Small machine shops keep asking us for a four-axis SCARA arm they can bolt to a bench to load parts and do light assembly. They have no room for a separate control cabinet and no robot programmer, so it has to come with its controller and a two-handed pendant, 2.5 kg at most, that lives beside the arm. We'd build about 30 a year.

It should reach 450 mm, work in as close as 200 mm, and cover at least 100° to either side of straight ahead. Give it 130 mm of lift or more, and let it turn a part to any angle. It carries 2 kg, and never more than 30 N hanging on the gripper. Speeds are 300°/s at the shoulder, 360°/s at the elbow, 500 mm/s on the lift and 720°/s on the roll. It should come back to the same spot within 0.2 mm. Most of these benches have a shelf, so only 660 mm of height is free. The foot gets 350 by 400 mm of bench, though plugs and cables may hang out behind. Customers drill their bench for M6 screws. Two people must be able to lift it into place, so keep the whole lot under 40 kg.

Power is single-phase 230 V, about 700 W, and there's shop air at 6 bar. It's a dry indoor workshop. The arm will stand in a fenced cell with a door switch. That switch and the stop button must both give a category 1 stop: brake first, then cut the power. If the power fails, the arm mustn't sink and the part mustn't drop.

---

**What the arm has to swing**

A SCARA carries its weight on bearings, so its motors mostly fight inertia. I allow 9.3 kg for the forearm with everything on it, 1.6 kg for the moving quill and gripper, and 2 kg of load. With the arm straight, that is 9.3 kg at about 0.30 m and 3.6 kg at 0.45 m: 0.84 + 0.73 = 1.6 kg m² about the shoulder.

The first choice is where the lift goes. If the whole arm climbed a column, the lift would raise link, forearm, tool and load, over 10 kg. With the lift at the tip it raises 3.6 kg. I put it at the tip and accept a tower on the forearm.

The links are 175 and 275 mm. With the elbow folded to 140° the tool comes in to 180 mm. Both links are plates 116 wide and 20 thick. Taken as one plain strip 450 mm long, that section bends 0.11 mm under 2 kg (19.6 × 450³ / (3 × 69,000 × 77,300)). A 12 mm plate would bend about 0.5 mm. A casting would need patterns and still be machined at every seat, so at 30 a year I mill both links from 6061 plate.

**Shoulder and elbow**

A planetary gearbox with 3 arcminutes of play would move the tool 0.39 mm at 450 mm, which already breaks the 0.2 mm target. I take housed strain-wave reducers, 50 to 1, whose own crossed roller bearings carry the links.

The shoulder has a size 20 unit, rated 25 N m, with 56 N m at peak. That gives 56 / 1.6 = 35 rad/s², so it reaches 300°/s in about 0.15 s, and nearer 0.2 s once link 1, the rotor and the spread of the forearm's mass are counted. Its 400 W motor turns at 2500 rpm then, and its 1.27 N m would overload the reducer, so the drive limits the torque. The elbow has a size 17 unit, 16 and 34 N m, and a 200 W motor at 3000 rpm for 360°/s. Each motor sits on a turned adapter, and O-rings keep the reducer's grease in.

Three degrees past each range, a 40 mm urethane buffer on a 16 mm hardened pin meets a steel stop. A steel vane covers each joint's home sensor over one half of its range, so the joint knows which way home lies from any pose.

**Lift and roll in one tower**

The quill is a 20 mm ball spline shaft. A 12 mm ball screw of 10 mm lead stands 57 mm beside it and moves a milled carriage that holds the quill's top. At 500 mm/s the screw turns at 3000 rpm, the motor's speed. A motor on top of the screw would be simplest. But the tower's bridge is already 562 mm above the bench, and a 97 mm motor brings that to 659 mm before any coupling or cover. So the motor stands further back on the forearm and drives the screw by a 12 mm wide belt, 24 teeth to 24.

The roll motor drives the spline nut by a second belt, 20 teeth to 60. That gives 0.64 × 3 = 1.9 N m, rated 1.8 after losses. The lift belt's two runs pass either side of the roll pulley's 24 mm hub, with 4.6 mm free on each side. Both motor plates slide in slots to tighten the belts.

The lift must hold 15.7 N of its own weight and 30 N of load. Through a 10 mm lead that is 46 × 0.010 / 2π = 0.07 N m, and a ball screw runs back under it. A spring-applied 0.5 N m brake on the screw's upper end holds it when the power goes. The lift is rated at 200 N. A push that hard at full reach puts 90 N m on the shoulder's bearing, and in an upward pull the forearm's weight adds 9.3 × 9.81 × 0.30 = 27 N m. So the drive trips there, and the 600 N peak serves only for acceleration.

**Everything electrical inside the base**

With no cabinet allowed, the base is the cabinet. Four servo drives stand in a row behind the shoulder, on a tray that slides in from the back. Supply, filter and contactor lie in front, lower than the hanging shoulder motor, with the safety relay beside it. The base is 2.5 mm steel sheet welded between 8 mm plates. I mill the foot and the reducer's seat after welding, because the weld pulls them out of true.

The safety relay takes the stop button and the door switch in both channels. The drives brake at once, and after 0.3 s torque and contactor drop out and the lift brake closes. The gripper's valve has two coils, so it stays where it was without power.

The arm's leads run in one loom to a 42-pole connector on the rear panel, so the arm unplugs from its base. The air tubes hang outside in a loop, which is what limits the roll to 180° either way.

**How the pieces are made**

At 30 a year nothing earns a mould. Base, panels, vanes and pendant are laser-cut sheet, bent where needed. Links, carriage, motor brackets and tower are milled 6061, and bearing housings, adapters and spacers are turned. The spline sleeve is C45 steel. The cover, a hollow shape with a tapered nose and a round skirt, is printed in white PA12 with 3 mm walls. Motors, reducers, screw, spline, rail, belts, drives, gripper and the pendant's motion controller are bought.

**Putting it together**

The shoulder's motor, adapter and reducer go up under the top plate as one unit. Then come the wired tray, rear panel, lid and link. The forearm is built on the bench. Both endless belts must go in before the tower is closed, so a belt change means taking off cover and bridge, unscrewing the rail's block and undoing the quill's locknut. For the roll belt, the lift belt and the roll sensor must come out too. The arm can stay on its base for that. The lid gives access to the drives' motor, encoder and control plugs and to the interface board.

**Check against the brief**

- Reach 450 mm: met. Inner reach 200 mm: met, 180 mm.
- 100° either side: met, 120° with the arm straight.
- Lift 130 mm: met, 150 mm. Any part angle: met, ±180°.
- 2 kg and 30 N: met by the lift, which needs 46 N of its rated 200 N. For the arm it isn't shown until the shoulder reducer's moment rating is compared with this load's 27 + 46 × 0.45 = 48 N m and with the 117 N m at which the lift's drive trips, and the elbow's with about 24 and 66 N m. The gripper holds 2 kg only with fingers that fit round or under the part. By friction, two 50 N jaws at 0.15 give 15 N, which with a factor of three is 0.5 kg, so plain fingers miss the target. The gripper must become a stronger one, with 2 × 9.81 × 3 / (2 × 0.15) = 196 N at each jaw. It will be heavier and longer, so the lift's load, the arm's inertia and the 28 mm left under the jaws at the bottom of the stroke have to be worked out again. With the arm straight and both joints at full speed, the swing pulls a 2 kg part with 2 × (0.175 × 5.24² + 0.275 × 11.5²) = 82 N, and friction at 196 N holds only 59 N. So plain fingers must carry heavy parts more slowly, at a speed to be found by test.
- Speeds: met, at no more than 3000 rpm on any motor, but not for heavy parts in plain fingers.
- Return within 0.2 mm: to be tested.
- Height 660 mm: met, 594 mm. Foot 350 by 400 mm: met by the foot, 300 by 355 mm, but missed by the loom, which hangs out at one side as well as behind. Can the benches spare that room at the side?
- Under 40 kg: met on an estimate of 31 kg, or 34 kg added up piece by piece. Pendant 2.5 kg: met on an estimate of 2.2 kg. Both are to be weighed.
- 700 W: to be tested. All four axes at rated load and full speed deliver 131 + 101 + 100 + 23 = 355 W.
- M6 fixing: met, by four 9 mm slots, of which three carry screws. Shop air at 6 bar: met, the gripper is rated at that pressure and the fittings at 10 bar.
- Dry indoor workshop: open. The fan draws air through bare 5 mm slots, so they need filter mats against metal dust, and the base's heat must be tested with them in.
- No robot programmer: open. The controller's maker must confirm that it handles a SCARA's geometry and can be taught positions from its keys.
- Category 1 stop: missed at the stop button, which nobody can get at with the fence shut. The circuit is provided, and its stopping distance is to be tested. I expect 0.15 to 0.2 s and 23 to 30° from the shoulder's full speed. With the elbow at full speed too it is about (1.6 × 5.24 + 0.79 × 6.28) / 56 = 0.24 s, before link 1 and the rotor are counted. That is close to the relay's 0.3 s, so the delay has to be worked out again.
- Power failure: met for the lift, which the brake holds, but missed for the part. The valve keeps its position, so the grip lasts only while the air line keeps its pressure. A power cut can stop the compressor too, and then the part drops, so the new gripper needs a spring that holds 2 kg without air.

Some weak spots remain. The belts run open between the motor brackets, so the fence is essential. With both joints folded the same way, the tool can swing into the base's side or back, so the controller needs a keep-out zone there, which isn't set yet. The screw pushes 57 mm beside the quill, and at 200 N the rail's block and the spline share an 11 N m twist, still to be checked against the block's moment rating. The pendant stands on rubber feet with no dock, so a hard blow on its stop button can shift it. Beside the base it also stands within the tool's reach, where the arm can hit a hand on the buttons, and with the fence shut nobody can get at the stop button. So the pendant must get a fixed dock just outside the fence, close to the arm, and a cable to reach it. Where will the fence stand? That decides what the dock is screwed to and how long the cable is. The controller's step pulses run through that cable, so it has to be tested for lost steps at its new length.

The model below still has the weak gripper, the loose pendant and the bare air slots. I'll hold its release until the new gripper, the dock and the filter mats are in.

design.py (build123d, millimetres) builds the pieces and their assembly, and ends with product, the parts list, where each made piece names the folder of its shop programs. Its other words: bodies: what moves as one, the first standing still; joins: how the copies of a body hold; joints: a tree, each at 0 in the pose drawn; flexible: thin and springy; stops: copies that meet at the end of a range; couples: gears, screws, belts and cables; cables: drawn only; order: each copy with the way it comes from, and how far; show: about six seconds of the product at work; stands: false if it is held, hung or bolted down; mounted: what a wall, door or bench holds; beside: lies by the product; in_place: wound, tied or threaded where it sits; yearly: how many are made in a year; spec: the ratings, loads, sizes and flows of such a product; aside: pushed off its place meanwhile; drives: what moves each axis; tools: tool points with their payload; unit: two parts of one bought reducer or screw. Part 1 of 5:

FILE: design.py
"""MaxArm: a four-axis bench SCARA of 450 mm reach, with its pendant."""

import math
from collections import namedtuple
from functools import cache

from build123d import *


def polar(radius, angle, about=(0, 0)):
    return about[0] + radius * math.cos(math.radians(angle)), about[1] + radius * math.sin(math.radians(angle))


def circle(diameter, count, first=0, about=(0, 0)):
    return [polar(diameter / 2, first + k * 360 / count, about) for k in range(count)]


def corners(x, y, about=(0, 0)):
    return [(about[0] + i * x, about[1] + j * y) for i, j in ((-1, -1), (1, -1), (1, 1), (-1, 1))]


def moved(points, by):
    return [(x + by[0], y + by[1]) for x, y in points]


def belt_centres(teeth, small, large):
    """Distance between two pulleys at which an endless belt is tight."""
    r1, r2, c = small * BELT_PITCH / math.tau, large * BELT_PITCH / math.tau, teeth * BELT_PITCH / 3
    for _ in range(20):
        a = math.asin((r2 - r1) / c)
        c = (teeth * BELT_PITCH - r1 * (math.pi - 2 * a) - r2 * (math.pi + 2 * a)) / (2 * math.cos(a))
    return c


# Screw holes, by thread size
PITCH = {3: 0.5, 4: 0.7, 5: 0.8, 6: 1, 8: 1.25}
CLEAR = {3: 3.4, 4: 4.5, 5: 5.5, 6: 6.6, 8: 9}
SUNK = {3: 6, 4: 8, 5: 9, 6: 11}  # counterbore for a cap screw, 0.5 deeper than its head
THREAD = {3: 10, 4: 12, 5: 14}  # depth of a blind thread; its pilot is three pitches deeper
CLINCH_HOLE, STUD_HOLE, FLUSH_NUT = {3: 4.2, 4: 5.4}, 4, (4, 7.4, 2.9)  # for clinch nuts and standoffs, for M4 clinch studs; thread, outside, height
LEAD_IN = 0.5  # chamfer at the mouth of a seat
PLAY = 0.04  # taken off a spigot that slips into an H7 bore
PILOT_PLAY = 0.01  # taken off the two spigots (h6) that centre a joint motor in its reducer
DOWEL, DOWEL_L = 4, 12  # ISO 2338
DOWEL_DEPTH = DOWEL_L / 2 + 1
TIGHT, SLIP = -0.02, 0.02  # on a hole for a pin or bearing that is pressed in (N7), and for one that slips in
JOURNAL = 0.01  # on a shaft that a bearing is pressed on (k5)
SENSOR, SENSOR_L, SENSOR_GAP, SENSOR_HOLE = 8, 24, 1, 8.4  # inductive home sensors, M8x1

LINK_L, FOREARM_L = 175, 275
SHOULDER_ANGLE, ELBOW_ANGLE, ROLL_ANGLE = -3, 78, -23  # from straight ahead, from link 1, from the forearm
SHOULDER_SWING, ELBOW_SWING, ROLL_SWING = 120, 140, 180  # either way; the roll has what its outside air tubes allow
STROKE, LIFT, OVERRUN = 150, 88, 2.5  # the lift's travel, how far it stands above its lowest place, and the room before each end ring

# Base
BASE_W, BASE_H, BASE_FRONT, BASE_BACK = 250, 233, -105, 233
BASE_CORNER = 20  # the angled corners of walls and foot
BASE_PLATE, WALL, WALL_R = 8, 2.5, 3
WALL_H = BASE_H - BASE_PLATE
WALL_SEAM = -65  # where the side walls are butt-welded to the front wall
WALL_FLANGE = 22
VENTS = [(y, 0) for y in range(-30, 91, 12)]  # air inlets in each side wall
VENT_L, VENT_W = 110, 5
FOOT_W, FOOT_FRONT, FOOT_BACK = 300, -110, 245
FOOT_SLOT_L, FOOT_SLOT_W = 28, 9
FOOT_SLOTS = corners(138, 130, (0, 67))
FOOT_WASHER = (6.4, 18, 1.6)
FOOT_WINDOW = (184, 278, 69)  # width, length, middle; the tray slides on the ledges beside it
TOP_WINDOW = (180, 126, 155)  # width, length, middle
WINDOW_R = 10
LID_T, LID_W, LID_FRONT = 1.5, 242, 60
LID_SCREWS = [(x, y) for x in (-100, 100) for y in (70, 175)]
LID_BUTTONS = [(x, 68) for x in (-85, 85)]
LID_SPARES = [(x, 139) for x in (-100, 100)]
LID_NOTCH = (144, 86)  # width and far edge, round the shoulder's stop dogs
SHOULDER_SENSOR = (0, -53)
SEAT_D, SEAT_SKIM = 95, 0.5  # the machined face that the shoulder reducer lies on

# Rear panel, as seen from behind, with heights above the table
PANEL_T = 2
PANEL_SCREWS = [(x, BASE_PLATE + WALL_H / 2 + z) for x in (-111, 111) for z in (-95, 0, 95)]
PANEL_ARM, PANEL_BOARD, PANEL_EARTH, PANEL_INLET = (-72, 172), (20, 187), (90, 186), (75, 118)
PANEL_FAN, PANEL_VALVE, PANEL_LEAD, PANEL_SOCKET, PANEL_GUARD = (70, 50), (-34, 80), (12, 135), (3, 42), (-85, 35)
GRILLE_W, GRILLE_PITCH = 4, 7
SOCKET_HOLE, SMALL_GLAND_HOLE = 24.2, 16.2
# The arm's loom ends in a rectangular industrial connector of size 10 B
ARM_FLANGE, ARM_HOUSING, ARM_CUT, ARM_INSERT = (43, 93, 4), (43, 73, 29), (35, 65), (34, 57, 12)
ARM_SCREWS = corners(16, 41.5)
HOOD_H, HOOD_ENTRY, HOOD_BOSS = 72, 76, 6.5
HOOD_RIM, HOOD_PEG, HOOD_PEG_Z, LEVER_PIVOT_Z, LEVER_T = (39, 69, 3), 6, 38, 17, 1.2
BOARD_W, BOARD_L, BOARD_T, BOARD_STAND = 104, 62, 1.6, 10  # inside the panel, under the lid; its places are as seen from the front
BOARD_HOLES, BOARD_HOLE = corners(47.5, 26.5), 3.2
BOARD_PLUGS = {"supply": (-38, -24), "fan": (-24, -24), "safety": (28, -24), "guard": (25, -9), "pendant": (4, 0),
               "open": (-22, 26), "close": (-10, 26), "shoulder": (16, 24), "arm": (32, 24)}

# Earth: a bar on the rear panel with one terminal a wire, and a point of its own on base, tray, lid and forearm
BAR_SIZE, BAR_STUDS, BAR_PITCH = (10, 66, 8), [(0, -28), (0, 28)], 9
BASE_EARTH, TRAY_EARTH, LID_EARTH, ARM_EARTH = (-100, 200), (45, 210), (-60, 150), (33, 50)
LUG_T, LUG_REACH, LUG_H = 0.8, 8.5, 9
EARTH_WASHER = (4.3, 8, 0.5)  # its teeth bite into the bare seat; drawn flat

# Tray of the electrics, smooth underneath
TRAY_W, TRAY_FRONT, TRAY_BACK, TRAY_T = 200, -92, 222, 3
TRAY_STUDS, TRAY_SCREWS = ([(x, y) for x in (-88, 88)] for y in (TRAY_FRONT + 4, TRAY_BACK - 6))  # it slides under two heads in front, and is screwed down behind
TRAY_SLOT, TRAY_SLIDE = 6.2, 10
TRAY_LIP = (60, TRAY_BACK + 7, 18)  # width, outer face and height of the lip that it is pulled by
DRIVE_W, DRIVE_L, DRIVE_H, DRIVE_LUGS = 40, 130, 130, 70
DRIVES = [(x, 123) for x in (-72, -24, 24, 72)]  # shoulder, roll, lift, elbow
DRIVE_PLUGS, DRIVE_PLUG_H = {"mains": -50, "safety": -25, "motor": 0, "encoder": 25, "control": 50}, 14
SUPPLY_AT, CONTACTOR_AT, FILTER_AT, SAFETY_AT = (-57, -8), (9, 16), (9, -42), (66, -14)
CONTACTOR_SIZE, CONTACTOR_HOLES = (45, 44, 50), [(-17, -26), (17, 26)]
FILTER_SIZE, FILTER_HOLES = (40, 30, 28), [(0, -20), (0, 20)]
SAFETY_SIZE, SAFETY_HOLES = (23, 90, 100), [(0, -50), (0, 50)]

# Servo motors: the usual 60 mm frame with a 50 pilot, 70 bolt circle and 14 x 30 keyed shaft
MOTOR_W, MOTOR_L, MOTOR_LONG = 60, 97, 115
MOTOR_FLANGE, MOTOR_PILOT, MOTOR_CAP, MOTOR_ACROSS = 6, 50, 28, 68
MOTOR_BOLTS = circle(70, 4, 45)
SHAFT_D, SHAFT_L, KEY_W, KEY_UP = 14, 30, 5, 2
BOX_W, BOX_H, BOX_OUT, BOX_DOWN = 36, 33, 10, 4  # the lead box on the motor's side
CAP_SCREWS, CAP_RECESS = corners(16, 27), (7, 4)  # the screws of the encoder's cap, and the recess round each
MOTOR_TURN = 210  # a joint motor against its reducer, so that their screws miss each other

# Housed strain wave reducers, sizes 20 and 17; z = 0 is the flange's seat and the output looks along +z
Reducer = namedtuple("Reducer", "od flange bolts screw pilot body output face studs stud dowel cup")
SHOULDER = Reducer(93, 10, circle(82, 6), 5, 72, 20, 56, 28, circle(32, 8, 22.5), 6, (22.5, 0), 50.8)
ELBOW = Reducer(79, 8, circle(71, 6), 4, 63, 26, 48, 31, circle(27, 6, 30), 5, (19, 0), 43.2)
REDUCER_RATIO, REDUCER_BORE, REDUCER_THREAD = 50, 11, 10
ADAPTER_T, ADAPTER_SPIGOT, ADAPTER_STEP, NOTCH_W, NOTCH_DEPTH = 11, 55, 2, 8.5, 4.5
# O-rings keep the grease in at the reducer's flange, the motor's pilot and the output's bore, and the motor's own lip seal at its shaft
SEAL_BORE, OUTPUT_SEAL, SEAL_CORD, SEAL_GROOVE = 58, 13, 1.5, 1.15
MOTOR_SEAL_SEAT, OUTPUT_SEAL_SEAT = 54, 16.2

# Links; link 1 has z = 0 on its underside, the forearm on its top
ARM_W, ARM_T, ARM_GAP = 116, 20, 9
LINK_Z = 247
FOREARM_Z = LINK_Z + 2 * ARM_T + ARM_GAP
FOREARM_END = FOREARM_L + 4  # centre of the round tip
SHOULDER_RECESS = SHOULDER.face + SEAT_SKIM - BASE_PLATE - (LINK_Z - BASE_H)
ELBOW_RECESS = ELBOW.face - ARM_T - ARM_GAP
POCKET_W, POCKET_DEPTH, POCKET_R = 84, 15, 12  # lightening pockets underneath
FOREARM_POCKET = (102, 190)
# Hard stops, 3 degrees past each range: a thick urethane buffer on a hardened pin meets a steel dog or block
STOP_AT, STOP_PAST, STOP_PIN, STOP_DEPTH, BUFFER_D = (82, 0), 3, 16, 16, 40
SHOULDER_STOP_OUT, ELBOW_STOP_OUT = 12, 8  # how far each pin stands out under its link
SHOULDER_BUFFER, ELBOW_BUFFER = ((STOP_PIN - 0.2, BUFFER_D, out - 1) for out in (SHOULDER_STOP_OUT, ELBOW_STOP_OUT))  # bore, outside, length
DOG_L, DOG_W, DOG_H = 20, 16, 12
STOP_BLOCK_X, STOP_BLOCK_T, STOP_BLOCK_SCREWS = (75, 107), 8, [(95, -14), (95, 14)]
STOP_DOWELS, STOP_DOWEL, STOP_DOWEL_L, STOP_DOWEL_DEPTH = [(86, -30), (86, 30)], 8, 20, 13
# Homing: a steel vane covers the sensor over the whole positive half of a joint's range, so the joint always knows its way home.
# Zero is the encoder's first index after the vane's edge
VANE_T, VANE_R, VANE_ARC, VANE_SCREW_R, VANE_SCREWS = 1.5, (37.5, 57.5), 150, 42, (30, 120)
VANE_HOLES = [polar(VANE_SCREW_R, angle) for angle in VANE_SCREWS]
ELBOW_VANE_TURN = 110
ELBOW_SENSOR = polar(51, ELBOW_VANE_TURN)
LOOM_D, CLIP_SCREW, CLIP_REACH, CLIP_TURN = 21, (14, 49), 22, 12
LEAD_RUN = (44.7, 29)  # y and z of the three small leads, clipped inside the rear cheeks clear of the belts
# Under the cover they are clipped to the uprights, and the roll sensor's crosses on the forearm, below the belts
LEAD_DROP, LEAD_CROSS, LEAD_CLIP_Z, LEAD_LIFT = 204, 198, (58, 169), 3.3  # x on the rear upright, x of the crossing, the clips' heights, a lead's axis over its clip's seat
LEAD_D, TUBE_D, WIRE_D, MAINS_D, MULTICORE_D, WRAP_D = 6, 6, 3, 4, 5, 15
TIE_W, LOOM_TIE_W, TIE_T, TIE_BITE = 2.5, 4.8, 1, 0.1

# Belts: HTD 5M. At its flanges the lift belt clears the roll motor's plate by 2 and the roll pulley by 1
BELT_PITCH, BELT_ROOM, PULLEY_RIM = 5, 1, 1
LIFT_TEETH, LIFT_BELT, LIFT_BELT_W, LIFT_BELT_Z = 24, 80, 12, 34.5
ROLL_TEETH, WHEEL_TEETH, ROLL_BELT, ROLL_BELT_W, ROLL_BELT_Z = 20, 60, 89, 9, 21
LIFT_FACE, ROLL_FACE = LIFT_BELT_W + BELT_ROOM, ROLL_BELT_W + BELT_ROOM
SHAFT_WASHER = (5.3, 20, 1.5)  # on a belt motor's shaft end: it sets the pulley's height and keeps it on
LIFT_HUB, ROLL_HUB = (27, 8), (24, 12)  # diameter, length
SCREW_X = 218  # the ball screw
LIFT_MOTOR_X = SCREW_X - belt_centres(LIFT_BELT, LIFT_TEETH, LIFT_TEETH)
ROLL_MOTOR_X = FOREARM_L - belt_centres(ROLL_BELT, ROLL_TEETH, WHEEL_TEETH)

# Motor brackets
CHEEK_L, CHEEK_T, LIFT_CHEEK_H, ROLL_CHEEK_H, SPACER_H = 62, 10, 52, 37, 6
CHEEK_Y, CHEEK_SCREW = (ARM_W - CHEEK_T) / 2, 20
PLATE_T, PLATE_TRAVEL, PLATE_WASHER = 6, 5, (5.3, 10, 1)
TIE_HOLE, TIE_HOLE_D = (11, 29), 4  # through a roll cheek, for the tie that anchors the air tubes
LIFT_MOTOR_Z, ROLL_MOTOR_Z = LIFT_CHEEK_H + PLATE_T, ROLL_CHEEK_H + SPACER_H + PLATE_T
BRACKET_SCREWS = [p for x in (LIFT_MOTOR_X, ROLL_MOTOR_X) for p in corners(CHEEK_SCREW, CHEEK_Y, (x, 0))]
CHEEKS = [(x, y) for x in (LIFT_MOTOR_X, ROLL_MOTOR_X) for y in (-CHEEK_Y, CHEEK_Y)]

# Roll spindle
QUILL_AT, QUILL_D, QUILL_BORE = (FOREARM_L, 0), 20, 6.6
HOUSING_FLANGE, HOUSING_T, HOUSING_D, HOUSING_LIP = 72, 11, 56, 50
HOUSING_BOLTS = circle(64, 6, 30)
SPINDLE_BEARING, SPINDLE_TOP, SPINDLE_SPACER = (40, 52, 7), -2, 9  # two 6808
SPINDLE_FOOT = SPINDLE_TOP - 2 * SPINDLE_BEARING[2] - SPINDLE_SPACER
SPINDLE_CLIP = (37.5, 1.75, 1.85)  # DIN 471 40: groove diameter, ring, groove width
SLEEVE_HEAD, SLEEVE_SHOULDER, SLEEVE_TOP, SLEEVE_END, SLEEVE_NECK = 49, 44, 20, -30, 3
SPLINE_D, SPLINE_L, SPLINE_FLANGE, SPLINE_T, SPLINE_BOLTS = 32, 60, 51, 7, circle(40, 4, 45)  # 20 mm ball spline nut
SPLINE_GROOVES, GROOVE_R = 6, 1.6
WHEEL_TOP, WHEEL_RECESS = ROLL_BELT_Z + ROLL_FACE / 2, 80
ROLL_VANE_R, ROLL_VANE_TURN = 39.5, 225  # the half-round lobe of the roll's vane, and its home edge
ROLL_SENSOR = (FOREARM_L - 24, -24)  # on that edge
# One bracket serves the sensors of roll and lift; its foot lies on y = 0
BRACKET_T, BRACKET_W, BRACKET_REACH, BRACKET_FOOT, BRACKET_SCREW_Z = 2, 18, 32, 22, (10, 17)
ROLL_BRACKET_Z, LIFT_BRACKET = 38, (212, 37.5)

# Lift, all of it
SCREW_AT, SCREW_D, SCREW_LEAD, SCREW_END = (SCREW_X, 0), 12, 10, -28
SCREW_LOCKNUT, QUILL_LOCKNUT = (10, 16, 8), (12, 19, 8)  # thread, across flats, height
FIXED_BEARING, FIXED_TOP = (10, 26, 8), -3  # two 7000
FIXED_FOOT = FIXED_TOP - 2 * FIXED_BEARING[2]
CAP_D, CAP_T, CAP_BORE, CAP_BOLTS = 40, 4, 21.5, circle(33, 4, 45)
CAP_GAP = 0.3  # the cap bears on the bearings, not on the forearm, so the lift has no end play
SCREW_SPACER_D = 14
PULLEY_FOOT, PULLEY_TOP = (LIFT_BELT_Z + way * (LIFT_FACE / 2 + PULLEY_RIM) for way in (-1, 1))
SCREW_COLLAR = (10.1, 24, 2.5)  # hardened; it spreads the locknut's load from the screw's narrow shoulder over the pulley
SCREW_SHOULDER = PULLEY_TOP + SCREW_COLLAR[2]
RING_BORE, RING_D, RING_T = 11.6, 24, 5  # urethane, on the collar: it ends the stroke below
NUT_D, NUT_L, NUT_FLANGE, NUT_T, NUT_FLATS = 24, 48.5, 40, 10, 30
NUT_BOLTS = [polar(16, a) for a in (60, 120, 240, 300)]
NUT_Z = SCREW_SHOULDER + RING_T + OVERRUN + LIFT
NUT_BORE = NUT_D + 0.4  # the nut finds its place on the screw before it is screwed tight
CARRIAGE_T, CARRIAGE_W, CARRIAGE_TAIL, CARRIAGE_PAD = 30, 42, 18, 27
CARRIAGE_Z = NUT_Z + NUT_T
QUILL_BEARING, QUILL_LIP, QUILL_SINK = (12, 28, 8), 24, 3.4  # two 7001
QUILL_GROOVE_W, QUILL_GROOVE_DEPTH = 1.3, 3  # for a circlip DIN 472 28; the depth of its lower flank
QUILL_SHIM = (22, 27.9, 0.5)  # DIN 988, picked at assembly so that the circlip just goes in: the quill has no end play when it pushes
QUILL_WASHER = (12.1, 17, 2.5)  # it lifts the locknut over the circlip's lugs
QUILL_SHOULDER = CARRIAGE_Z + CARRIAGE_T - QUILL_SINK - 2 * QUILL_BEARING[2]
UPRIGHT_X, UPRIGHT_Y, UPRIGHT_T, UPRIGHT_H = (194, 256), 47, 10, 258
UPRIGHT_SCREWS, UPRIGHT_DOWEL = (203, 250), 225
UPRIGHT_WINDOWS, UPRIGHT_WINDOW_X, UPRIGHT_WINDOW_R = [(68, 160), (178, 224)], (202, 232), 8
RAIL_X, RAIL_Z = 245.5, CARRIAGE_Z + CARRIAGE_T / 2 - LIFT + STROKE / 2
RAIL_DATUMS, DATUM_OUT = (-75, 75), 2  # two dowels, so far from its middle, that the rail is pushed against
BRIDGE_T, BRIDGE_X, BRIDGE_WAY, BRIDGE_WAY_D = 8, (195, 256), (202, 27), 10
TOP_BEARING, TOP_RACE, TOP_LIP = (8, 22, 7), 12.5, 14  # 608; the screw slides in it as it warms
TOP_RING = (TOP_LIP, RING_D, UPRIGHT_H - (NUT_Z - LIFT + STROKE + OVERRUN + NUT_L))  # urethane, under the bridge: it ends the stroke above
BRAKE_D, BRAKE_L, BRAKE_BORE, BRAKE_BOLTS = 46, 25, 6, circle(40, 3, 60)

# Cover
COVER_WALL, COVER_W = 3, 123
COVER_BACK = UPRIGHT_X[0] - COVER_WALL
COVER_FRONT, COVER_TOP, COVER_CREST, COVER_DROP = 273, 298, 228, 11  # the box, whose roof falls from the crest to the front
COVER_CORNER, COVER_EDGE = 14, 5
SKIRT_TOP, SKIRT_CHAMFER = 33, 7
NOSE_FOOT, NOSE_HEAD = (SKIRT_TOP, 330, 42, 30), (275, 306, 30, 17)  # height, tip, half width, corner radius
NOSE_TOP, NOSE_SLOPE, NOSE_EDGE, NOSE_BLEND, NOSE_ROOT = 287, 8, 12, 16, 3
COVER_TAB = (12, 6)
COVER_DOOR, COVER_SCREWS = 72, (169, 234)

# Tool; z = 0 is the top of the tool plate
TOOL_Z = -111
# The quill ends in a bore of the tool plate, and a screw up its middle draws the plate tight on its end face
QUILL_SPIGOT, END_SCREW, END_THREAD, END_SINK, END_HEAD = 4, 8, 20, 0.2, 17.92
QUILL_END = TOOL_Z - QUILL_SPIGOT
TOOL_DOWELS, TOOL_DOWEL, TOOL_DOWEL_L, TOOL_DOWEL_DEPTH = [(12, 7), (-12, -7)], 3, 16, 4  # they locate clamp and gripper on the plate
CLAMP_L, CLAMP_W, CLAMP_T, CLAMP_R, QUILL_FLAT = 48, 28, 8, 2, 9
CLAMP_MARK, CLAMP_MARK_DEPTH = 5, 0.6  # the roll axis' zero mark
TOOL_L, TOOL_W, TOOL_T, TOOL_R = 72, 38, 10, 12
TOOL_SCREWS, TOOL_SPARES = [(-15, 0), (15, 0)], [(-30, 0), (30, 0)]
GRIPPER_NECK, GRIPPER_W, GRIPPER_H = (37, 22), (71, 30), 55  # widths and depths
GRIPPER_WAIST, GRIPPER_HIP, GRIPPER_SWELL = 23, 38, (30, 35)  # below its top
GRIPPER_BLEND, GRIPPER_EDGE = 5, 2.5
GRIPPER_PORTS = [(10, -17), (10, -30)]  # M5
GRIPPER_SLOT = 1  # its second dowel hole is so much longer, toward the first
JAW_L, JAW_OUT, JAW_TRAVEL = 27, 4, 6

# Pendant; x across its face, y up the face from the lower edge, z out of the face
PENDANT_AT, PENDANT_LEAN = (-295, -93, 27), 56
CASE_W, CASE_H, CASE_D, CASE_T = 228, 142, 42.5, 1.5
CASE_SLOT = (60, 8, -30)  # length, width, depth of its middle
CONTROLLER_AT, CONTROLLER_FACE, CONTROLLER_BODY = (0, 87), (178, 96, 5), (152, 82, 30)
CONTROLLER_STUDS = corners(83, 30)
SCREEN_AT, SCREEN_FRAME, SCREEN = (-21.5, 6), (81, 66), (74, 54)
BUTTONS, STOP_HEAD = [(x, 22) for x in (-78, -26, 26, 78)], 30
HANDLE_T, HANDLE_Y, HANDLE_SPAN, HANDLE_WEB = 2, 73, 106, (-32, -8)
GRIP_D, GRIP_WALL, GRIP_AT, GRIP_VENT = 22, 1.5, (41, -8), 3
HANDLE_SCREWS = [(HANDLE_Y + y, -20) for y in (-35, 35)]
BACK_FLANGE, REST_W, REST_L, BACK_GLAND = 33, 200, 110, (-94, 58)  # the gland lies beside the controller
PAD_D, PAD_T, PADS = 20, 1.5, [(x, y) for y in (15, 97) for x in (-88, 88)]  # rubber feet under the rest, from its heel
CONTROLLER_PLUGS, CONTROLLER_PLUG_AT = (-4, 11, 26), (-CONTROLLER_BODY[0] / 2 - 8, -18)  # on its left side: their y, and the x and z of their mouths


# ---------------------------------------------------------------- catalogue units

RAIL_L = 205  # rail length; cut to order
RAIL_WR = 12  # rail width
RAIL_HR = 8  # rail height
RAIL_WAIST = 10  # rail width between the ball tracks
RAIL_PITCH = 25  # rail holes' pitch
RAIL_END = 5  # least distance from a rail hole to the rail's end
RAIL_HOLE = 3.5  # rail's screw hole
RAIL_HEAD = 6  # counterbore diameter
RAIL_SINK = 4.5  # counterbore depth
RAIL_H = 13  # height from the rail's underside to the carriage's top
RAIL_GAP = 3  # carriage's height above the rail's underside
RAIL_W = 27  # carriage width
RAIL_BODY = 27  # carriage width below the flange
RAIL_FLANGE = 4  # flange thickness
RAIL_LC = 45.4  # carriage length over its end caps
RAIL_LB = 32.4  # length of its steel block
RAIL_BX = 20  # carriage holes' pitch along the rail
RAIL_BY = 20  # carriage holes' pitch across
RAIL_TH = 3  # carriage holes' thread
RAIL_DEEP = 3.5  # carriage holes' thread depth
RAIL_COUNT = int((RAIL_L - 2 * RAIL_END) // RAIL_PITCH) + 1  # rail holes


def rail_helper(length, play):  # the rail's section, grown by the play, drawn along x
    w, n, h = RAIL_WR / 2 + play, RAIL_WAIST / 2 + play, RAIL_HR
    with BuildPart() as bar:
        with BuildSketch(Plane.YZ):
            with BuildLine():
                Polyline((0, -play), (w, -play), (w, h * 0.45), (n, h * 0.58), (n, h * 0.68), (w, h * 0.8), (w, h * 0.95 + play), (w - h * 0.05, h + play), (0, h + play), close=True)
            make_face()
            mirror(about=Plane.YZ)
        extrude(amount=length / 2, both=True)
    return bar.part


def make_rail_rail():
    with BuildPart() as rail:
        add(rail_helper(RAIL_L, 0))
        with Locations((0, 0, RAIL_HR)):
            with GridLocations(RAIL_PITCH, 1, RAIL_COUNT, 1):
                CounterBoreHole(RAIL_HOLE / 2, RAIL_HEAD / 2, RAIL_SINK)
    return rail.part


def make_rail_carriage():
    with BuildPart() as carriage:
        with Locations((0, 0, RAIL_H)):
            Box(RAIL_LB, RAIL_BODY, RAIL_H - RAIL_GAP, align=(Align.CENTER, Align.CENTER, Align.MAX))
            Box(RAIL_LB, RAIL_W, RAIL_FLANGE, align=(Align.CENTER, Align.CENTER, Align.MAX))
        chamfer(carriage.edges().filter_by(Axis.X).group_by(Axis.Z)[-1], RAIL_H * 0.02)
        with Locations((0, 0, RAIL_GAP)):  # the plastic end caps, a little smaller than the block
            Box(RAIL_LC, RAIL_BODY * 0.97, (RAIL_H - RAIL_GAP) * 0.95, align=(Align.CENTER, Align.CENTER, Align.MIN))
        with Locations((RAIL_LC / 2 - RAIL_H * 0.04, 0, RAIL_GAP), (RAIL_H * 0.04 - RAIL_LC / 2, 0, RAIL_GAP)):  # the line between cap and end seal
            Box(0.3, RAIL_W, RAIL_H, align=(Align.CENTER, Align.CENTER, Align.MIN), mode=Mode.SUBTRACT)
            Box(0.3, RAIL_BODY * 0.94, (RAIL_H - RAIL_GAP) * 0.92, align=(Align.CENTER, Align.CENTER, Align.MIN))
        add(rail_helper(RAIL_LC, 0.15), mode=Mode.SUBTRACT)
        with Locations((0, 0, RAIL_H - RAIL_DEEP / 2)):
            with GridLocations(RAIL_BX, RAIL_BY, 2, 2):
                Cylinder(RAIL_TH / 2, RAIL_DEEP, mode=Mode.SUBTRACT)
    return carriage.part


SUPPLY_L = 99  # length
SUPPLY_W = 82  # width
SUPPLY_H = 30  # height
SUPPLY_HOLES = [[-37.0, -31.0], [-37.0, 31.0], [37.0, -31.0], [37.0, 31.0]]  # threaded holes in the base, x and y
SUPPLY_THREAD = 3  # their thread
SUPPLY_SCREW_IN = 3  # how deep a screw may enter the base
SUPPLY_ENDS = 5  # screw terminals
SUPPLY_PITCH = 9.5  # terminals, centre to centre
SUPPLY_STEP = 17  # length of the terminals' end
SUPPLY_VENTS = [8, 8]  # ventilation holes along and across
SUPPLY_VENT_X = -8.5  # middle of the ventilation holes


def make_supply_supply():
    edge = SUPPLY_L / 2 - SUPPLY_STEP  # the cover ends here, the terminals begin
    side = -SUPPLY_W / 2 + 3 + SUPPLY_ENDS * SUPPLY_PITCH / 2  # middle of the terminals
    low = Align.CENTER, Align.CENTER, Align.MIN
    with BuildPart() as supply:
        with Locations((-SUPPLY_STEP / 2, 0, 0)):
            Box(SUPPLY_L - SUPPLY_STEP, SUPPLY_W, SUPPLY_H, align=low)
        Box(SUPPLY_L, SUPPLY_W, 1.5, align=low)
        with Locations((edge + SUPPLY_STEP / 2 - 1, side, 0)):
            Box(SUPPLY_STEP - 2, SUPPLY_ENDS * SUPPLY_PITCH + 1.5, SUPPLY_H - 13, align=low)
        with Locations(*[(edge + SUPPLY_STEP / 2 - 1, side + (k - SUPPLY_ENDS / 2) * SUPPLY_PITCH, 0) for k in range(SUPPLY_ENDS + 1)]):
            Box(SUPPLY_STEP - 2, 1.5, SUPPLY_H - 5, align=low)
        with Locations(*[(edge + SUPPLY_STEP / 2, side + (k + 0.5 - SUPPLY_ENDS / 2) * SUPPLY_PITCH, SUPPLY_H - 13) for k in range(SUPPLY_ENDS)]):
            Cylinder(SUPPLY_PITCH * 0.35, 2.5, align=low)  # terminal screws
        with Locations(*[(edge + SUPPLY_STEP / 2, side + (k + 0.5 - SUPPLY_ENDS / 2) * SUPPLY_PITCH, SUPPLY_H - 10.5) for k in range(SUPPLY_ENDS)]):
            Box(SUPPLY_PITCH * 0.6, 1, 1.6, mode=Mode.SUBTRACT)
        with Locations(Location((edge, SUPPLY_W / 2 - 5, SUPPLY_H / 2), (0, 90, 0))):
            Cylinder(2.5, 4, align=low)  # trims the output voltage
        with Locations((SUPPLY_VENT_X, 0, SUPPLY_H)):
            with GridLocations(8, 8, *SUPPLY_VENTS):
                Cylinder(2.5, 2, mode=Mode.SUBTRACT)
        with Locations(*[(x, y, 0) for x, y in SUPPLY_HOLES]):
            Cylinder(SUPPLY_THREAD, SUPPLY_SCREW_IN, align=low)  # threaded inserts
            Cylinder(SUPPLY_THREAD / 2, SUPPLY_SCREW_IN, align=low, mode=Mode.SUBTRACT)
    return supply.part


def make_supply_terminal_cover():
    edge = SUPPLY_L / 2 - SUPPLY_STEP
    with BuildPart() as cover:
        with Locations((edge + 0.3, -SUPPLY_W / 2 + 3 + SUPPLY_ENDS * SUPPLY_PITCH / 2, SUPPLY_H - 0.5)):
            Box(SUPPLY_STEP - 0.3, SUPPLY_ENDS * SUPPLY_PITCH + 1.5, 1.2, align=(Align.MIN, Align.CENTER, Align.MAX))
        with Locations((SUPPLY_L / 2, -SUPPLY_W / 2 + 3 + SUPPLY_ENDS * SUPPLY_PITCH / 2, SUPPLY_H - 0.5)):
            Box(1.2, SUPPLY_ENDS * SUPPLY_PITCH + 1.5, 7, align=(Align.MAX, Align.CENTER, Align.MAX))
    return cover.part


INLET_W = 50  # overall width
INLET_H = 51.5  # overall height
INLET_CORE = 31  # width of the flange without its screw lugs
INLET_T = 3  # flange thickness
INLET_CUT_W = 27.5  # cut-out width
INLET_CUT_H = 47.5  # cut-out height
INLET_CUT_R = 2  # largest corner radius of the cut-out
INLET_SCREWS = [-20, 20]  # screws from the middle, along x
INLET_SCREW = 3.4  # screw hole, countersunk for M3
INLET_INLET_Y = -13.5  # middle of the inlet from the middle of the cut-out
INLET_FUSE_Y = [0.3]  # middle of the fuse drawer
INLET_SWITCH_Y = 14  # middle of the switch
INLET_TILT = 9  # the rocker's tilt to either side
INLET_BEHIND = 24  # depth of the body behind the panel's outside
INLET_TAB = 4.8  # tab width, 0.8 thick
INLET_TAB_L = 8  # tab length


def make_inlet_inlet():
    floor = INLET_T - 16.5  # the pins stand on it
    with BuildPart() as inlet:
        with BuildSketch():
            RectangleRounded(INLET_CORE, INLET_H, 2)
            for x in INLET_SCREWS:
                with Locations((x, 0)):
                    Circle(INLET_W / 2 - abs(x))
            make_hull()
        extrude(amount=INLET_T)
        with BuildSketch():
            RectangleRounded(INLET_CUT_W - 0.4, INLET_CUT_H - 0.4, INLET_CUT_R + 0.3)
        extrude(amount=-INLET_BEHIND)
        with BuildSketch(Plane.XY.offset(INLET_T)):
            with Locations((0, INLET_INLET_Y)):
                Polygon((-12.3, -8.3), (12.3, -8.3), (12.3, 3.3), (7.3, 8.3), (-7.3, 8.3), (-12.3, 3.3), align=None)
        extrude(amount=-16.5, mode=Mode.SUBTRACT)
        with Locations((-7, INLET_INLET_Y - 2, floor - 0.5), (7, INLET_INLET_Y - 2, floor - 0.5), (0, INLET_INLET_Y + 2, floor - 0.5)):
            Box(2, 4, 15.5, align=(Align.CENTER, Align.CENTER, Align.MIN))
        with Locations((-7, INLET_INLET_Y - 2, -INLET_BEHIND), (7, INLET_INLET_Y - 2, -INLET_BEHIND), (0, INLET_INLET_Y + 2, -INLET_BEHIND), *[(x, INLET_SWITCH_Y + y, -INLET_BEHIND) for x in (-4, 4) for y in (-3.5, 3.5)]):
            Box(0.8, INLET_TAB, 2 * INLET_TAB_L)
        with Locations((0, INLET_SWITCH_Y, INLET_T)):
            Box(19.2, 13, 18, mode=Mode.SUBTRACT)  # the rocker's well
        for x in INLET_SCREWS:
            with Locations((x, 0, INLET_T)):
                CounterSinkHole(INLET_SCREW / 2, 3.2)
        for y in INLET_FUSE_Y:
            with BuildSketch(Plane.XY.offset(INLET_T)):
                with Locations((0, y)):
                    Rectangle(24, 8)
                    Rectangle(23, 7, mode=Mode.SUBTRACT)
                with Locations((0, y - 3)):
                    Rectangle(7, 2)  # notch to pull the drawer out
            extrude(amount=-1.5, mode=Mode.SUBTRACT)
    return inlet.part


def make_inlet_rocker():
    with BuildPart() as rocker:
        with BuildSketch(Plane.XZ):
            Polygon((-8.8, 3.2), (0, 1.8), (8.8, 3.2), (8.2, -3), (-8.2, -3), align=None)
        extrude(amount=6.3, both=True)
    return rocker.part.moved(Location((0, INLET_SWITCH_Y, INLET_T - 1), (0, -INLET_TILT, 0)))


VALVE_D = 9.728  # G1/8 ports, major diameter
VALVE_DE = 9.728  # thread of the exhausts, G1/8, major diameter
VALVE_DEEP = 8  # thread depth
VALVE_BODY = 60  # length of the metal body
VALVE_TALL = 27  # the body, from port face to port face
VALVE_W = 18  # thickness
VALVE_OUTLETS = [-9.5, 9.5]  # outlets A and B along x
VALVE_SUPPLY = 0  # supply P along x
VALVE_EXHAUSTS = [-16, 16]  # exhausts R and S along x
VALVE_PILOT = 12  # length of the pilot block by the coil
VALVE_COVER = 12  # length of the block at the other end
VALVE_COIL = 26  # coil, length and height
VALVE_COILS = [1, -1]  # coils: 1 at +x, -1 at -x
VALVE_HOLE = 3.3  # mounting hole
VALVE_HX = 8  # mounting holes, each side of the middle
VALVE_HY = -9.0  # mounting holes, from the spool's axis towards the outlets; negative towards the supply


def make_valve_body():
    with BuildPart() as body:
        with Locations((0, 0, VALVE_W / 2)):
            Box(VALVE_BODY, VALVE_TALL, VALVE_W)
        fillet(body.edges().filter_by(Axis.X), 1)
        with Locations((-VALVE_HX, VALVE_HY), (VALVE_HX, VALVE_HY)):
            Cylinder(VALVE_HOLE / 2, 3 * VALVE_W, mode=Mode.SUBTRACT)
        with Locations(*[Location((x, VALVE_TALL / 2, VALVE_W / 2), (90, 0, 0)) for x in VALVE_OUTLETS], Location((VALVE_SUPPLY, -VALVE_TALL / 2, VALVE_W / 2), (90, 0, 0))):
            Cylinder(VALVE_D / 2, 2 * VALVE_DEEP, mode=Mode.SUBTRACT)
        with Locations(*[Location((x, -VALVE_TALL / 2, VALVE_W / 2), (90, 0, 0)) for x in VALVE_EXHAUSTS]):
            Cylinder(VALVE_DE / 2, 2 * VALVE_DEEP, mode=Mode.SUBTRACT)
    return body.part


def make_valve_ends():
    with BuildPart() as ends:
        for side, long in ((1, VALVE_PILOT), (-1, VALVE_COVER)):
            with Locations((side * (VALVE_BODY + long) / 2, 0, VALVE_W / 2)):
                Box(long, VALVE_TALL - 1, VALVE_W - 0.6)
        fillet(ends.edges().filter_by(Axis.X), 1)
        for side in VALVE_COILS:  # the button that switches the valve by hand
            with Locations(Location((side * (VALVE_BODY + VALVE_PILOT) / 2, VALVE_TALL / 2 - 0.5, VALVE_W / 2), (90, 0, 0))):
                Cylinder(3.2, 4, mode=Mode.SUBTRACT)
                Cylinder(2.5, 4)
    return ends.part


def make_valve_coil():
    with BuildPart() as coil:
        for side in VALVE_COILS:
            x, top = side * (VALVE_BODY / 2 + VALVE_PILOT), VALVE_TALL / 2 - 1
            with Locations((x + side * (VALVE_COIL / 2 + 0.1), top - VALVE_COIL / 2, VALVE_W / 2)):
                Box(VALVE_COIL - 0.2, VALVE_COIL, VALVE_W - 0.4)
            with Locations((x + side * (VALVE_COIL / 2 + 0.5), top + 13, VALVE_W / 2)):
                Box(VALVE_COIL - 1, 26, VALVE_W - 2)  # the plug
            with Locations(Location((x + side * (VALVE_COIL + 2), top + 15, VALVE_W / 2), (0, 90, 0))):
                Cylinder(0.36 * VALVE_W, 12)  # its cable gland
                Cylinder(3.5, 13, mode=Mode.SUBTRACT)
            with Locations(Location((x + side * (VALVE_COIL + 1.5), top - VALVE_COIL / 2, VALVE_W / 2), (0, 90, 0))):
                Cylinder(0.34 * VALVE_W, 5)  # the nut that holds the coil
            with Locations((x + side * VALVE_COIL / 2, top + 26, VALVE_W / 2)):
                with Locations(Rotation(90, 0, 0)):
                    Cylinder(2.5, 3, mode=Mode.SUBTRACT)  # the plug's screw, sunk
        chamfer(coil.edges().filter_by(Axis.Y), 0.8)
    return coil.part


FAN_S = 60  # side of the square frame
FAN_T = 25  # depth of the frame
FAN_P = 50  # pitch of the four screw holes
FAN_HOLE = 4.3  # screw hole
FAN_FL = 4  # thickness of each of the two flanges
FAN_BORE = 57  # air duct's inner diameter
FAN_HUB = 31  # rotor hub's diameter
FAN_BLADES = 7  # blades
FAN_ARMS = 3  # struts that hold the motor
FAN_ARM = 3  # depth of the struts
FAN_WIRE = 1.2  # lead's outer diameter


def make_fan_frame():
    with BuildPart() as frame:
        with BuildSketch(Plane.XY, Plane.XY.offset(FAN_T - FAN_FL)):
            RectangleRounded(FAN_S, FAN_S, (FAN_S - FAN_P) * 0.42)
        extrude(amount=FAN_FL)
        with Locations((0, 0, FAN_T / 2)):
            Cylinder(FAN_S / 2 - 0.2, FAN_T)
            Cylinder(FAN_BORE / 2, FAN_T, mode=Mode.SUBTRACT)
        with Locations((0, 0, FAN_ARM / 2)):
            Cylinder(FAN_HUB / 2, FAN_ARM)  # motor's base, with the circuit board inside
        reach = (FAN_BORE + 1 - FAN_HUB) / 2 + 1
        for k in range(FAN_ARMS):
            with Locations(Location((0, 0, 0), (0, 0, 360 / FAN_ARMS * k - 90)) * Location((FAN_HUB / 2 - 1 + reach / 2, 0, FAN_ARM / 2))):
                Box(reach, 2 * FAN_WIRE + 1.4, FAN_ARM)
        with Locations(*[(x, y, FAN_T / 2) for x in (-FAN_P / 2, FAN_P / 2) for y in (-FAN_P / 2, FAN_P / 2)]):
            Cylinder(FAN_HOLE / 2, FAN_T, mode=Mode.SUBTRACT)
        with Locations((0, -FAN_HUB / 2 + 1 - FAN_S / 2, FAN_WIRE / 2)):
            Box(2 * FAN_WIRE + 0.1, FAN_S, FAN_WIRE + 0.1, mode=Mode.SUBTRACT)  # the leads' channel, out through the flange
    return frame.part


def make_fan_rotor():
    low, high = FAN_ARM + 0.4, FAN_T - 0.5
    tall, tip = high - low - 0.8, FAN_BORE / 2 - 0.012 * FAN_S - 0.1
    with BuildPart() as blade:
        for r, lean in ((FAN_HUB / 2 - 0.6, 48), (tip + 2, 28)):
            c, s = math.cos(math.radians(lean)), math.sin(math.radians(lean))
            half = tall / s / 2 * 0.94
            with BuildSketch(Plane((r, 0, (low + high) / 2), (0, c, s), (1, 0, 0))):
                with BuildLine():
                    ThreePointArc((-half, 0), (0, half * 0.14 + 0.5 + FAN_S / 150), (half, 0))
                    ThreePointArc((half, 0), (0, half * 0.14), (-half, 0))
                make_face()
        loft()
        with Locations((0, 0, (low + high) / 2)):
            Cylinder(tip, high - low, mode=Mode.INTERSECT)
    with BuildPart() as rotor:
        with Locations((0, 0, (low + high) / 2)):
            Cylinder(FAN_HUB / 2, high - low)
        fillet(rotor.edges().group_by(Axis.Z)[-1], FAN_HUB * 0.04)
        for k in range(FAN_BLADES):
            add(blade.part.rotate(Axis.Z, 360 / FAN_BLADES * k))
    return rotor.part


def make_fan_leads():
    start, end = -FAN_HUB / 2 + 0.9, -FAN_S / 2 - 12  # the first 12 mm of about 300
    with BuildPart() as leads:
        with Locations(*[Location((x, (start + end) / 2, FAN_WIRE / 2), (90, 0, 0)) for x in (-FAN_WIRE / 2, FAN_WIRE / 2)]):
            Cylinder(FAN_WIRE / 2 - 0.02, start - end)
    return leads.part


GLAND_D = 32  # entry thread, major diameter
GLAND_TL = 10  # length of the entry thread, from the hexagon
GLAND_RING = 1  # sealing ring under the hexagon, squeezed
GLAND_S = 36  # spanner size of body and dome nut
GLAND_H = 35  # height above the panel, tightened
GLAND_HEX = 8.4  # top of the body's hexagon above the panel
GLAND_NECK = 31.2  # neck inside the dome nut
GLAND_SEAL = 26.2  # outside of the seal
GLAND_CMAX = 21  # thickest cable


def gland_helper(s, z, h):
    with BuildPart() as hexagon:
        with Locations((0, 0, z)):
            Cylinder(0.578 * s, h, align=(Align.CENTER, Align.CENTER, Align.MIN))
        chamfer(hexagon.faces().sort_by(Axis.Z)[-1].edges(), 0.05 * s)
        with BuildSketch(Plane.XY.offset(z)):
            RegularPolygon(s / 2, 6, major_radius=False)
        extrude(amount=h, mode=Mode.INTERSECT)
    return hexagon.part


def make_gland_body():
    r, top, end = GLAND_D / 2, 0.66 * GLAND_H, GLAND_RING - GLAND_TL
    with BuildPart() as body:
        add(gland_helper(GLAND_S, GLAND_RING, GLAND_HEX - GLAND_RING))
        with BuildSketch(Plane.XZ):  # entry thread below, neck for the dome nut above
            Polygon((0, end), (r - 0.7, end), (r, end + 0.7), (r, GLAND_RING + 0.5), (GLAND_NECK / 2, GLAND_RING + 0.5), (GLAND_NECK / 2, top), (0, top), align=None)
        revolve(axis=Axis.Z)
        with BuildSketch(Plane.XZ):  # cable bore, and the pocket of the seal
            Polygon((0, -GLAND_TL - 1), (GLAND_CMAX / 2 + 0.4, -GLAND_TL - 1), (GLAND_CMAX / 2 + 0.4, GLAND_HEX), (GLAND_SEAL / 2, GLAND_HEX), (GLAND_SEAL / 2, top + 1), (0, top + 1), align=None)
        revolve(axis=Axis.Z, mode=Mode.SUBTRACT)
    return body.part


def make_gland_seal():
    with BuildPart() as seal:
        with BuildSketch(Plane.XZ):
            Polygon((GLAND_CMAX / 2, GLAND_HEX), (GLAND_SEAL / 2 - 0.05, GLAND_HEX), (GLAND_SEAL / 2 - 0.05, 0.7 * GLAND_H), (GLAND_CMAX / 2 + 0.6, 0.93 * GLAND_H), (GLAND_CMAX / 2, 0.93 * GLAND_H), align=None)
        revolve(axis=Axis.Z)
        with BuildSketch():  # the sealing ring under the hexagon
            Circle(GLAND_S / 2)
            Circle(GLAND_D / 2 + 0.1, mode=Mode.SUBTRACT)
        extrude(amount=GLAND_RING)
    return seal.part


def make_gland_dome_nut():
    low, mouth = GLAND_HEX + 1, GLAND_CMAX / 2 + 0.7
    with BuildPart() as nut:
        add(gland_helper(GLAND_S, low, 0.64 * GLAND_H - low))
        with BuildSketch(Plane.XZ):  # the rounded dome
            with BuildLine():
                Polyline((0, low), (0.48 * GLAND_S, low), (0.48 * GLAND_S, 0.7 * GLAND_H))
                RadiusArc((0.48 * GLAND_S, 0.7 * GLAND_H), (mouth + 0.5, GLAND_H), -0.42 * GLAND_S)
                Polyline((mouth + 0.5, GLAND_H), (0, GLAND_H), (0, low))
            make_face()
        revolve(axis=Axis.Z)
        with BuildSketch(Plane.XZ):  # thread, then the cone that squeezes the seal
            Polygon((0, low - 1), (GLAND_NECK / 2 + 0.05, low - 1), (GLAND_NECK / 2 + 0.05, 0.67 * GLAND_H), (GLAND_SEAL / 2, 0.7 * GLAND_H + 0.1), (mouth, 0.93 * GLAND_H), (mouth, GLAND_H + 1), (0, GLAND_H + 1), align=None)
        revolve(axis=Axis.Z, mode=Mode.SUBTRACT)
    return nut.part


FITTING_TUBE = 6  # tube outside diameter
FITTING_D = 9.73  # thread diameter, major
FITTING_PITCH = 0.907  # thread pitch
FITTING_LT = 6  # thread length
FITTING_HEX = 13  # width across flats
FITTING_HEX_H = 5  # height of the hexagon
FITTING_BODY = 11.8  # body diameter
FITTING_H = 16.5  # height of the body over the seat
FITTING_COLLAR = 2.5  # height of the release collar over the body
FITTING_INSERT = 17  # depth that the tube goes in, from the collar's top
FITTING_ORIFICE = 4.5  # narrowest bore


def make_fitting_body():
    up, down = (Align.CENTER, Align.CENTER, Align.MIN), (Align.CENTER, Align.CENTER, Align.MAX)
    with BuildPart() as body:
        Cylinder(FITTING_BODY / 2, FITTING_H, align=up)
        chamfer(body.faces().sort_by(Axis.Z)[-1].edges(), 0.6)
        with BuildSketch():
            RegularPolygon(FITTING_HEX / 2, 6, major_radius=False)
        extrude(amount=FITTING_HEX_H)
        Cylinder(FITTING_D / 2, FITTING_LT, align=down)
        chamfer(body.faces().sort_by(Axis.Z)[0].edges(), FITTING_PITCH * 0.6)
        Cylinder(FITTING_ORIFICE / 2, 2 * FITTING_H + 2 * FITTING_LT, mode=Mode.SUBTRACT)
        with Locations((0, 0, FITTING_H)):
            Cylinder(FITTING_TUBE / 2 + 0.1, FITTING_INSERT - FITTING_COLLAR, align=down, mode=Mode.SUBTRACT)  # the tube stops here
            Cylinder(FITTING_TUBE / 2 + 1, 6, align=down, mode=Mode.SUBTRACT)  # room for the collar's sleeve
    return body.part


def make_fitting_collar():
    up = (Align.CENTER, Align.CENTER, Align.MIN)
    with BuildPart() as collar:
        with Locations((0, 0, FITTING_H - 4.5)):
            Cylinder(FITTING_TUBE / 2 + 0.95, 4.5 + FITTING_COLLAR, align=up)
        with Locations((0, 0, FITTING_H + 1.1)):
            Cylinder(FITTING_TUBE / 2 + 2, FITTING_COLLAR - 1.1, align=up)
        chamfer(collar.faces().sort_by(Axis.Z)[-1].edges(), 0.3)
        with Locations((0, 0, FITTING_H)):
            Cylinder(FITTING_TUBE / 2 + 0.1, 20, mode=Mode.SUBTRACT)
    return collar.part


SWIVEL_TUBE = 6  # tube outside diameter
SWIVEL_D = 5  # thread diameter, major
SWIVEL_PITCH = 0.8  # thread pitch
SWIVEL_LT = 4  # thread length
SWIVEL_HEX = 8  # width across flats
SWIVEL_HEX_H = 4  # height of the hexagon
SWIVEL_BODY = 12.8  # body diameter
SWIVEL_AXIS_H = 13.0  # height of the tube's axis over the seat
SWIVEL_REACH = 21  # from the thread's axis to the collar's end
SWIVEL_COLLAR = 2.5  # height of the release collar over the body
SWIVEL_INSERT = 17  # depth that the tube goes in, from the collar's end
SWIVEL_ORIFICE = 2.5  # narrowest bore


def make_swivel_stud():
    with BuildPart() as stud:
        with BuildSketch():
            RegularPolygon(SWIVEL_HEX / 2, 6, major_radius=False)
        extrude(amount=SWIVEL_HEX_H)
        Cylinder(SWIVEL_D / 2, SWIVEL_LT, align=(Align.CENTER, Align.CENTER, Align.MAX))
        chamfer(stud.faces().sort_by(Axis.Z)[0].edges(), SWIVEL_PITCH * 0.6)
        Cylinder(SWIVEL_ORIFICE / 2 + 1, SWIVEL_HEX_H + 4, align=(Align.CENTER, Align.CENTER, Align.MIN))  # the body swivels on this
        Cylinder(SWIVEL_ORIFICE / 2, 80, mode=Mode.SUBTRACT)
    return stud.part


def make_swivel_body():
    up, out = (Align.CENTER, Align.CENTER, Align.MIN), (0, 90, 0)
    with BuildPart() as body:
        with Locations((0, 0, SWIVEL_HEX_H + 0.1)):
            Cylinder(SWIVEL_BODY / 2, SWIVEL_AXIS_H - SWIVEL_HEX_H - 0.1, align=up)
        with Locations(Location((0, 0, SWIVEL_AXIS_H), out)):
            Cylinder(SWIVEL_BODY / 2, SWIVEL_REACH - SWIVEL_COLLAR, align=up)
            Sphere(SWIVEL_BODY / 2)
        chamfer(body.faces().sort_by(Axis.X)[-1].edges(), 0.6)
        with Locations((0, 0, SWIVEL_HEX_H)):
            Cylinder(SWIVEL_ORIFICE / 2 + 1.05, 4.1, align=up, mode=Mode.SUBTRACT)
            Cylinder(SWIVEL_ORIFICE / 2, SWIVEL_AXIS_H - SWIVEL_HEX_H, align=up, mode=Mode.SUBTRACT)
        with Locations(Location((0, 0, SWIVEL_AXIS_H), out)):
            Cylinder(SWIVEL_ORIFICE / 2, SWIVEL_REACH, align=up, mode=Mode.SUBTRACT)
        with Locations(Location((SWIVEL_REACH - SWIVEL_INSERT, 0, SWIVEL_AXIS_H), out)):
            Cylinder(SWIVEL_TUBE / 2 + 0.1, SWIVEL_INSERT, align=up, mode=Mode.SUBTRACT)  # the tube stops here
        with Locations(Location((SWIVEL_REACH - SWIVEL_COLLAR - 6, 0, SWIVEL_AXIS_H), out)):
            Cylinder(SWIVEL_TUBE / 2 + 1, 6, align=up, mode=Mode.SUBTRACT)  # room for the collar's sleeve
    return body.part

def make_swivel_collar():
    up, out, x = (Align.CENTER, Align.CENTER, Align.MIN), (0, 90, 0), SWIVEL_REACH - SWIVEL_COLLAR
    with BuildPart() as collar:
        with Locations(Location((x - 4.5, 0, SWIVEL_AXIS_H), out)):
            Cylinder(SWIVEL_TUBE / 2 + 0.95, 4.5 + SWIVEL_COLLAR, align=up)
        with Locations(Location((x + 1.1, 0, SWIVEL_AXIS_H), out)):
            Cylinder(SWIVEL_TUBE / 2 + 2, SWIVEL_COLLAR - 1.1, align=up)
        chamfer(collar.faces().sort_by(Axis.X)[-1].edges(), 0.3)
        with Locations(Location((x, 0, SWIVEL_AXIS_H), out)):
            Cylinder(SWIVEL_TUBE / 2 + 0.1, 20, mode=Mode.SUBTRACT)
    return collar.part


BUTTON_BARREL = 22  # barrel thread, major diameter
BUTTON_HEAD = 25  # head diameter
BUTTON_HEAD_H = 2.2  # head height
BUTTON_BUTTON = 17  # button diameter
BUTTON_RAISE = 0.3  # how far the button stands above the head
BUTTON_TRAVEL = 3  # button travel
BUTTON_THREAD_L = 16  # threaded length behind the panel's front
BUTTON_DEPTH = 30  # depth behind the panel's front, without the tabs
BUTTON_TABS = [[-5.5, 0], [0, 0], [5.5, 0]]  # tabs' places, x and y
BUTTON_TAB_L = 7  # tab length
BUTTON_NUT = 25  # nut across flats


def make_button_body():
    with BuildPart() as body:
        with Locations((0, 0, BUTTON_HEAD_H / 2)):
            Cylinder(BUTTON_HEAD / 2, BUTTON_HEAD_H)
        chamfer(body.edges().sort_by(Axis.Z)[-1], 0.8)
        with Locations((0, 0, -BUTTON_THREAD_L / 2)):
            Cylinder(BUTTON_BARREL / 2, BUTTON_THREAD_L)
        with Locations((0, 0, -BUTTON_DEPTH / 2)):
            Cylinder(BUTTON_BARREL / 2 - 1, BUTTON_DEPTH)  # plastic switch block
        with Locations(*[(x, y, -BUTTON_DEPTH - BUTTON_TAB_L / 2) for x, y in BUTTON_TABS]):
            Box(0.5, 2.8, BUTTON_TAB_L)
        with Locations(*[Location((x, y, -BUTTON_DEPTH - BUTTON_TAB_L + 2), (0, 90, 0)) for x, y in BUTTON_TABS]):
            Cylinder(0.6, 1, mode=Mode.SUBTRACT)
        with Locations((0, 0, BUTTON_HEAD_H - 2.6 - BUTTON_TRAVEL)):
            Cylinder(BUTTON_BUTTON / 2 + 0.1, 9, align=(Align.CENTER, Align.CENTER, Align.MIN), mode=Mode.SUBTRACT)
    return body.part


def make_button_button():
    with BuildPart() as button:
        with Locations((0, 0, BUTTON_HEAD_H - 2.5)):
            Cylinder(BUTTON_BUTTON / 2, 2.5 + BUTTON_RAISE, align=(Align.CENTER, Align.CENTER, Align.MIN))
        fillet(button.edges().sort_by(Axis.Z)[-1], 0.25)
    return button.part


QCLIP_T = 1.2  # ring thickness
QCLIP_LUG = 4.8  # height of the lugs, across the ring
QCLIP_B = 2.9  # ring's width opposite the gap
QCLIP_HOLE = 2  # plier holes
QCLIP_GROOVE = 29.4  # groove diameter
QCLIP_GAP = 5.4  # gap between the lugs, fitted


def make_qclip_ring():
    outer = QCLIP_GROOVE / 2  # it presses on the groove's floor
    reach, across = outer - QCLIP_LUG + QCLIP_HOLE, QCLIP_GAP / 2 + QCLIP_HOLE  # a plier hole from the middle of the ring, and of the gap
    turn = math.asin(across / reach)
    with BuildPart() as clip:
        with BuildSketch() as flat:
            Circle(outer + QCLIP_B)
            with Locations((0, -0.2 * QCLIP_B)):
                Circle(outer - 0.8 * QCLIP_B, mode=Mode.SUBTRACT)  # off centre: the ring thins towards its lugs
            with Locations(Location((0, 0, 0), (0, 0, math.degrees(turn)))):
                with Locations((-QCLIP_GAP / 4, -outer)):
                    Rectangle(2 * QCLIP_HOLE + QCLIP_GAP / 2, 2 * QCLIP_LUG)
            mirror(about=Plane.YZ)
            Circle(outer, mode=Mode.INTERSECT)
            Rectangle(QCLIP_GAP, 2 * outer, align=(Align.CENTER, Align.MAX), mode=Mode.SUBTRACT)
            fillet(flat.vertices(), 0.2 * QCLIP_B)
            with Locations(*[(side * across, -reach * math.cos(turn)) for side in (-1, 1)]):
                Circle(QCLIP_HOLE / 2, mode=Mode.SUBTRACT)  # for the pliers
        extrude(amount=QCLIP_T)
    return clip.part


FAN_SCREWS = corners(FAN_P / 2, FAN_P / 2, PANEL_FAN)
INLET_HOLES = moved([(x, 0) for x in INLET_SCREWS], PANEL_INLET)
VALVE_HOLES = moved([(x, VALVE_HY) for x in (-VALVE_HX, VALVE_HX)], PANEL_VALVE)
SUPPLY_SCREWS = moved([(y, x) for x, y in SUPPLY_HOLES], SUPPLY_AT)
TRAY_NUTS = [*((x, y + lug) for x, y in DRIVES for lug in (-DRIVE_LUGS, DRIVE_LUGS)),
             *moved(CONTACTOR_HOLES, CONTACTOR_AT), *moved(FILTER_HOLES, FILTER_AT), *moved(SAFETY_HOLES, SAFETY_AT)]
SUPPLY_SINK = 6.9  # countersink for ISO 10642 M3

# ---------------------------------------------------------------- features

UP, DOWN, FRONT, BACK, LEFT, RIGHT = (0, 0, 1), (0, 0, -1), (0, -1, 0), (0, 1, 0), (-1, 0, 0), (1, 0, 0)
ON = (Align.CENTER, Align.CENTER, Align.MIN)


def level(points, z):
    return [(x, y, z) for x, y in points]


def turned(profile):
    """A solid of revolution about z, from (radius, z) corners."""
    with BuildPart() as solid:
        with BuildSketch(Plane.XZ):
            Polygon(*profile, align=None)
        revolve(axis=Axis.Z)
    return solid.part


def sink(mouths, face, wall):
    """Cuts a round hole at each mouth of a face that looks along `face`; wall lists (radius, depth) from the mouth inward."""
    tool = turned([(0, 0), *((r, -z) for r, z in wall), *([(0, -wall[-1][1])] if wall[-1][0] else [])][::-1])
    with Locations(*(Plane(mouth, z_dir=face) for mouth in mouths)):
        add(tool, mode=Mode.SUBTRACT)


def point(d):
    """Length of a 118 degree drill point."""
    return d / 2 / math.tan(math.radians(59))


def predrill(d):
    """The drill that goes before a reamer."""
    return round(d) - (0.1 if d < 5 else 0.2)


def plain(mouths, face, d, depth):
    sink(mouths, face, [(d / 2, 0), (d / 2, depth)])


def seat(mouths, face, d, depth, lead=LEAD_IN):
    """A bore for a pilot or bearing, with its lead-in."""
    sink(mouths, face, [(d / 2 + lead, 0), (d / 2, lead), (d / 2, depth)])


def reamed(mouths, face, d, depth):
    """A blind hole for a pin, with its lead-in and the drill's end."""
    r = predrill(d) / 2
    sink(mouths, face, [(d / 2 + 0.3, 0), (d / 2, 0.3), (d / 2, depth), (r, depth), (r, depth + 1), (0, depth + 1 + point(2 * r))])


def tapped(mouths, face, m, depth=None):
    """A blind thread and its pilot hole."""
    depth, r = depth or THREAD[m], (m - PITCH[m]) / 2
    sink(mouths, face, [(m / 2, 0), (m / 2, depth), (r, depth), (r, depth + 3 * PITCH[m]), (0, depth + 3 * PITCH[m] + point(2 * r))])


def counterbored(mouths, face, m, through, depth=None):
    depth = depth or m + 0.5
    sink(mouths, face, [(SUNK[m] / 2, 0), (SUNK[m] / 2, depth), (CLEAR[m] / 2, depth), (CLEAR[m] / 2, through)])


def countersunk(mouths, face, m, mouth, through):
    sink(mouths, face, [(mouth / 2, 0), (CLEAR[m] / 2, (mouth - CLEAR[m]) / 2), (CLEAR[m] / 2, through)])


def bent(outside, thickness, radius):
    """Section of a bent sheet, from the corners of its outer side in anticlockwise order."""
    with BuildSketch() as section:
        with BuildLine():
            FilletPolyline(*outside, radius=radius + thickness)
            offset(amount=thickness, side=Side.LEFT)
        make_face()
    return section.sketch
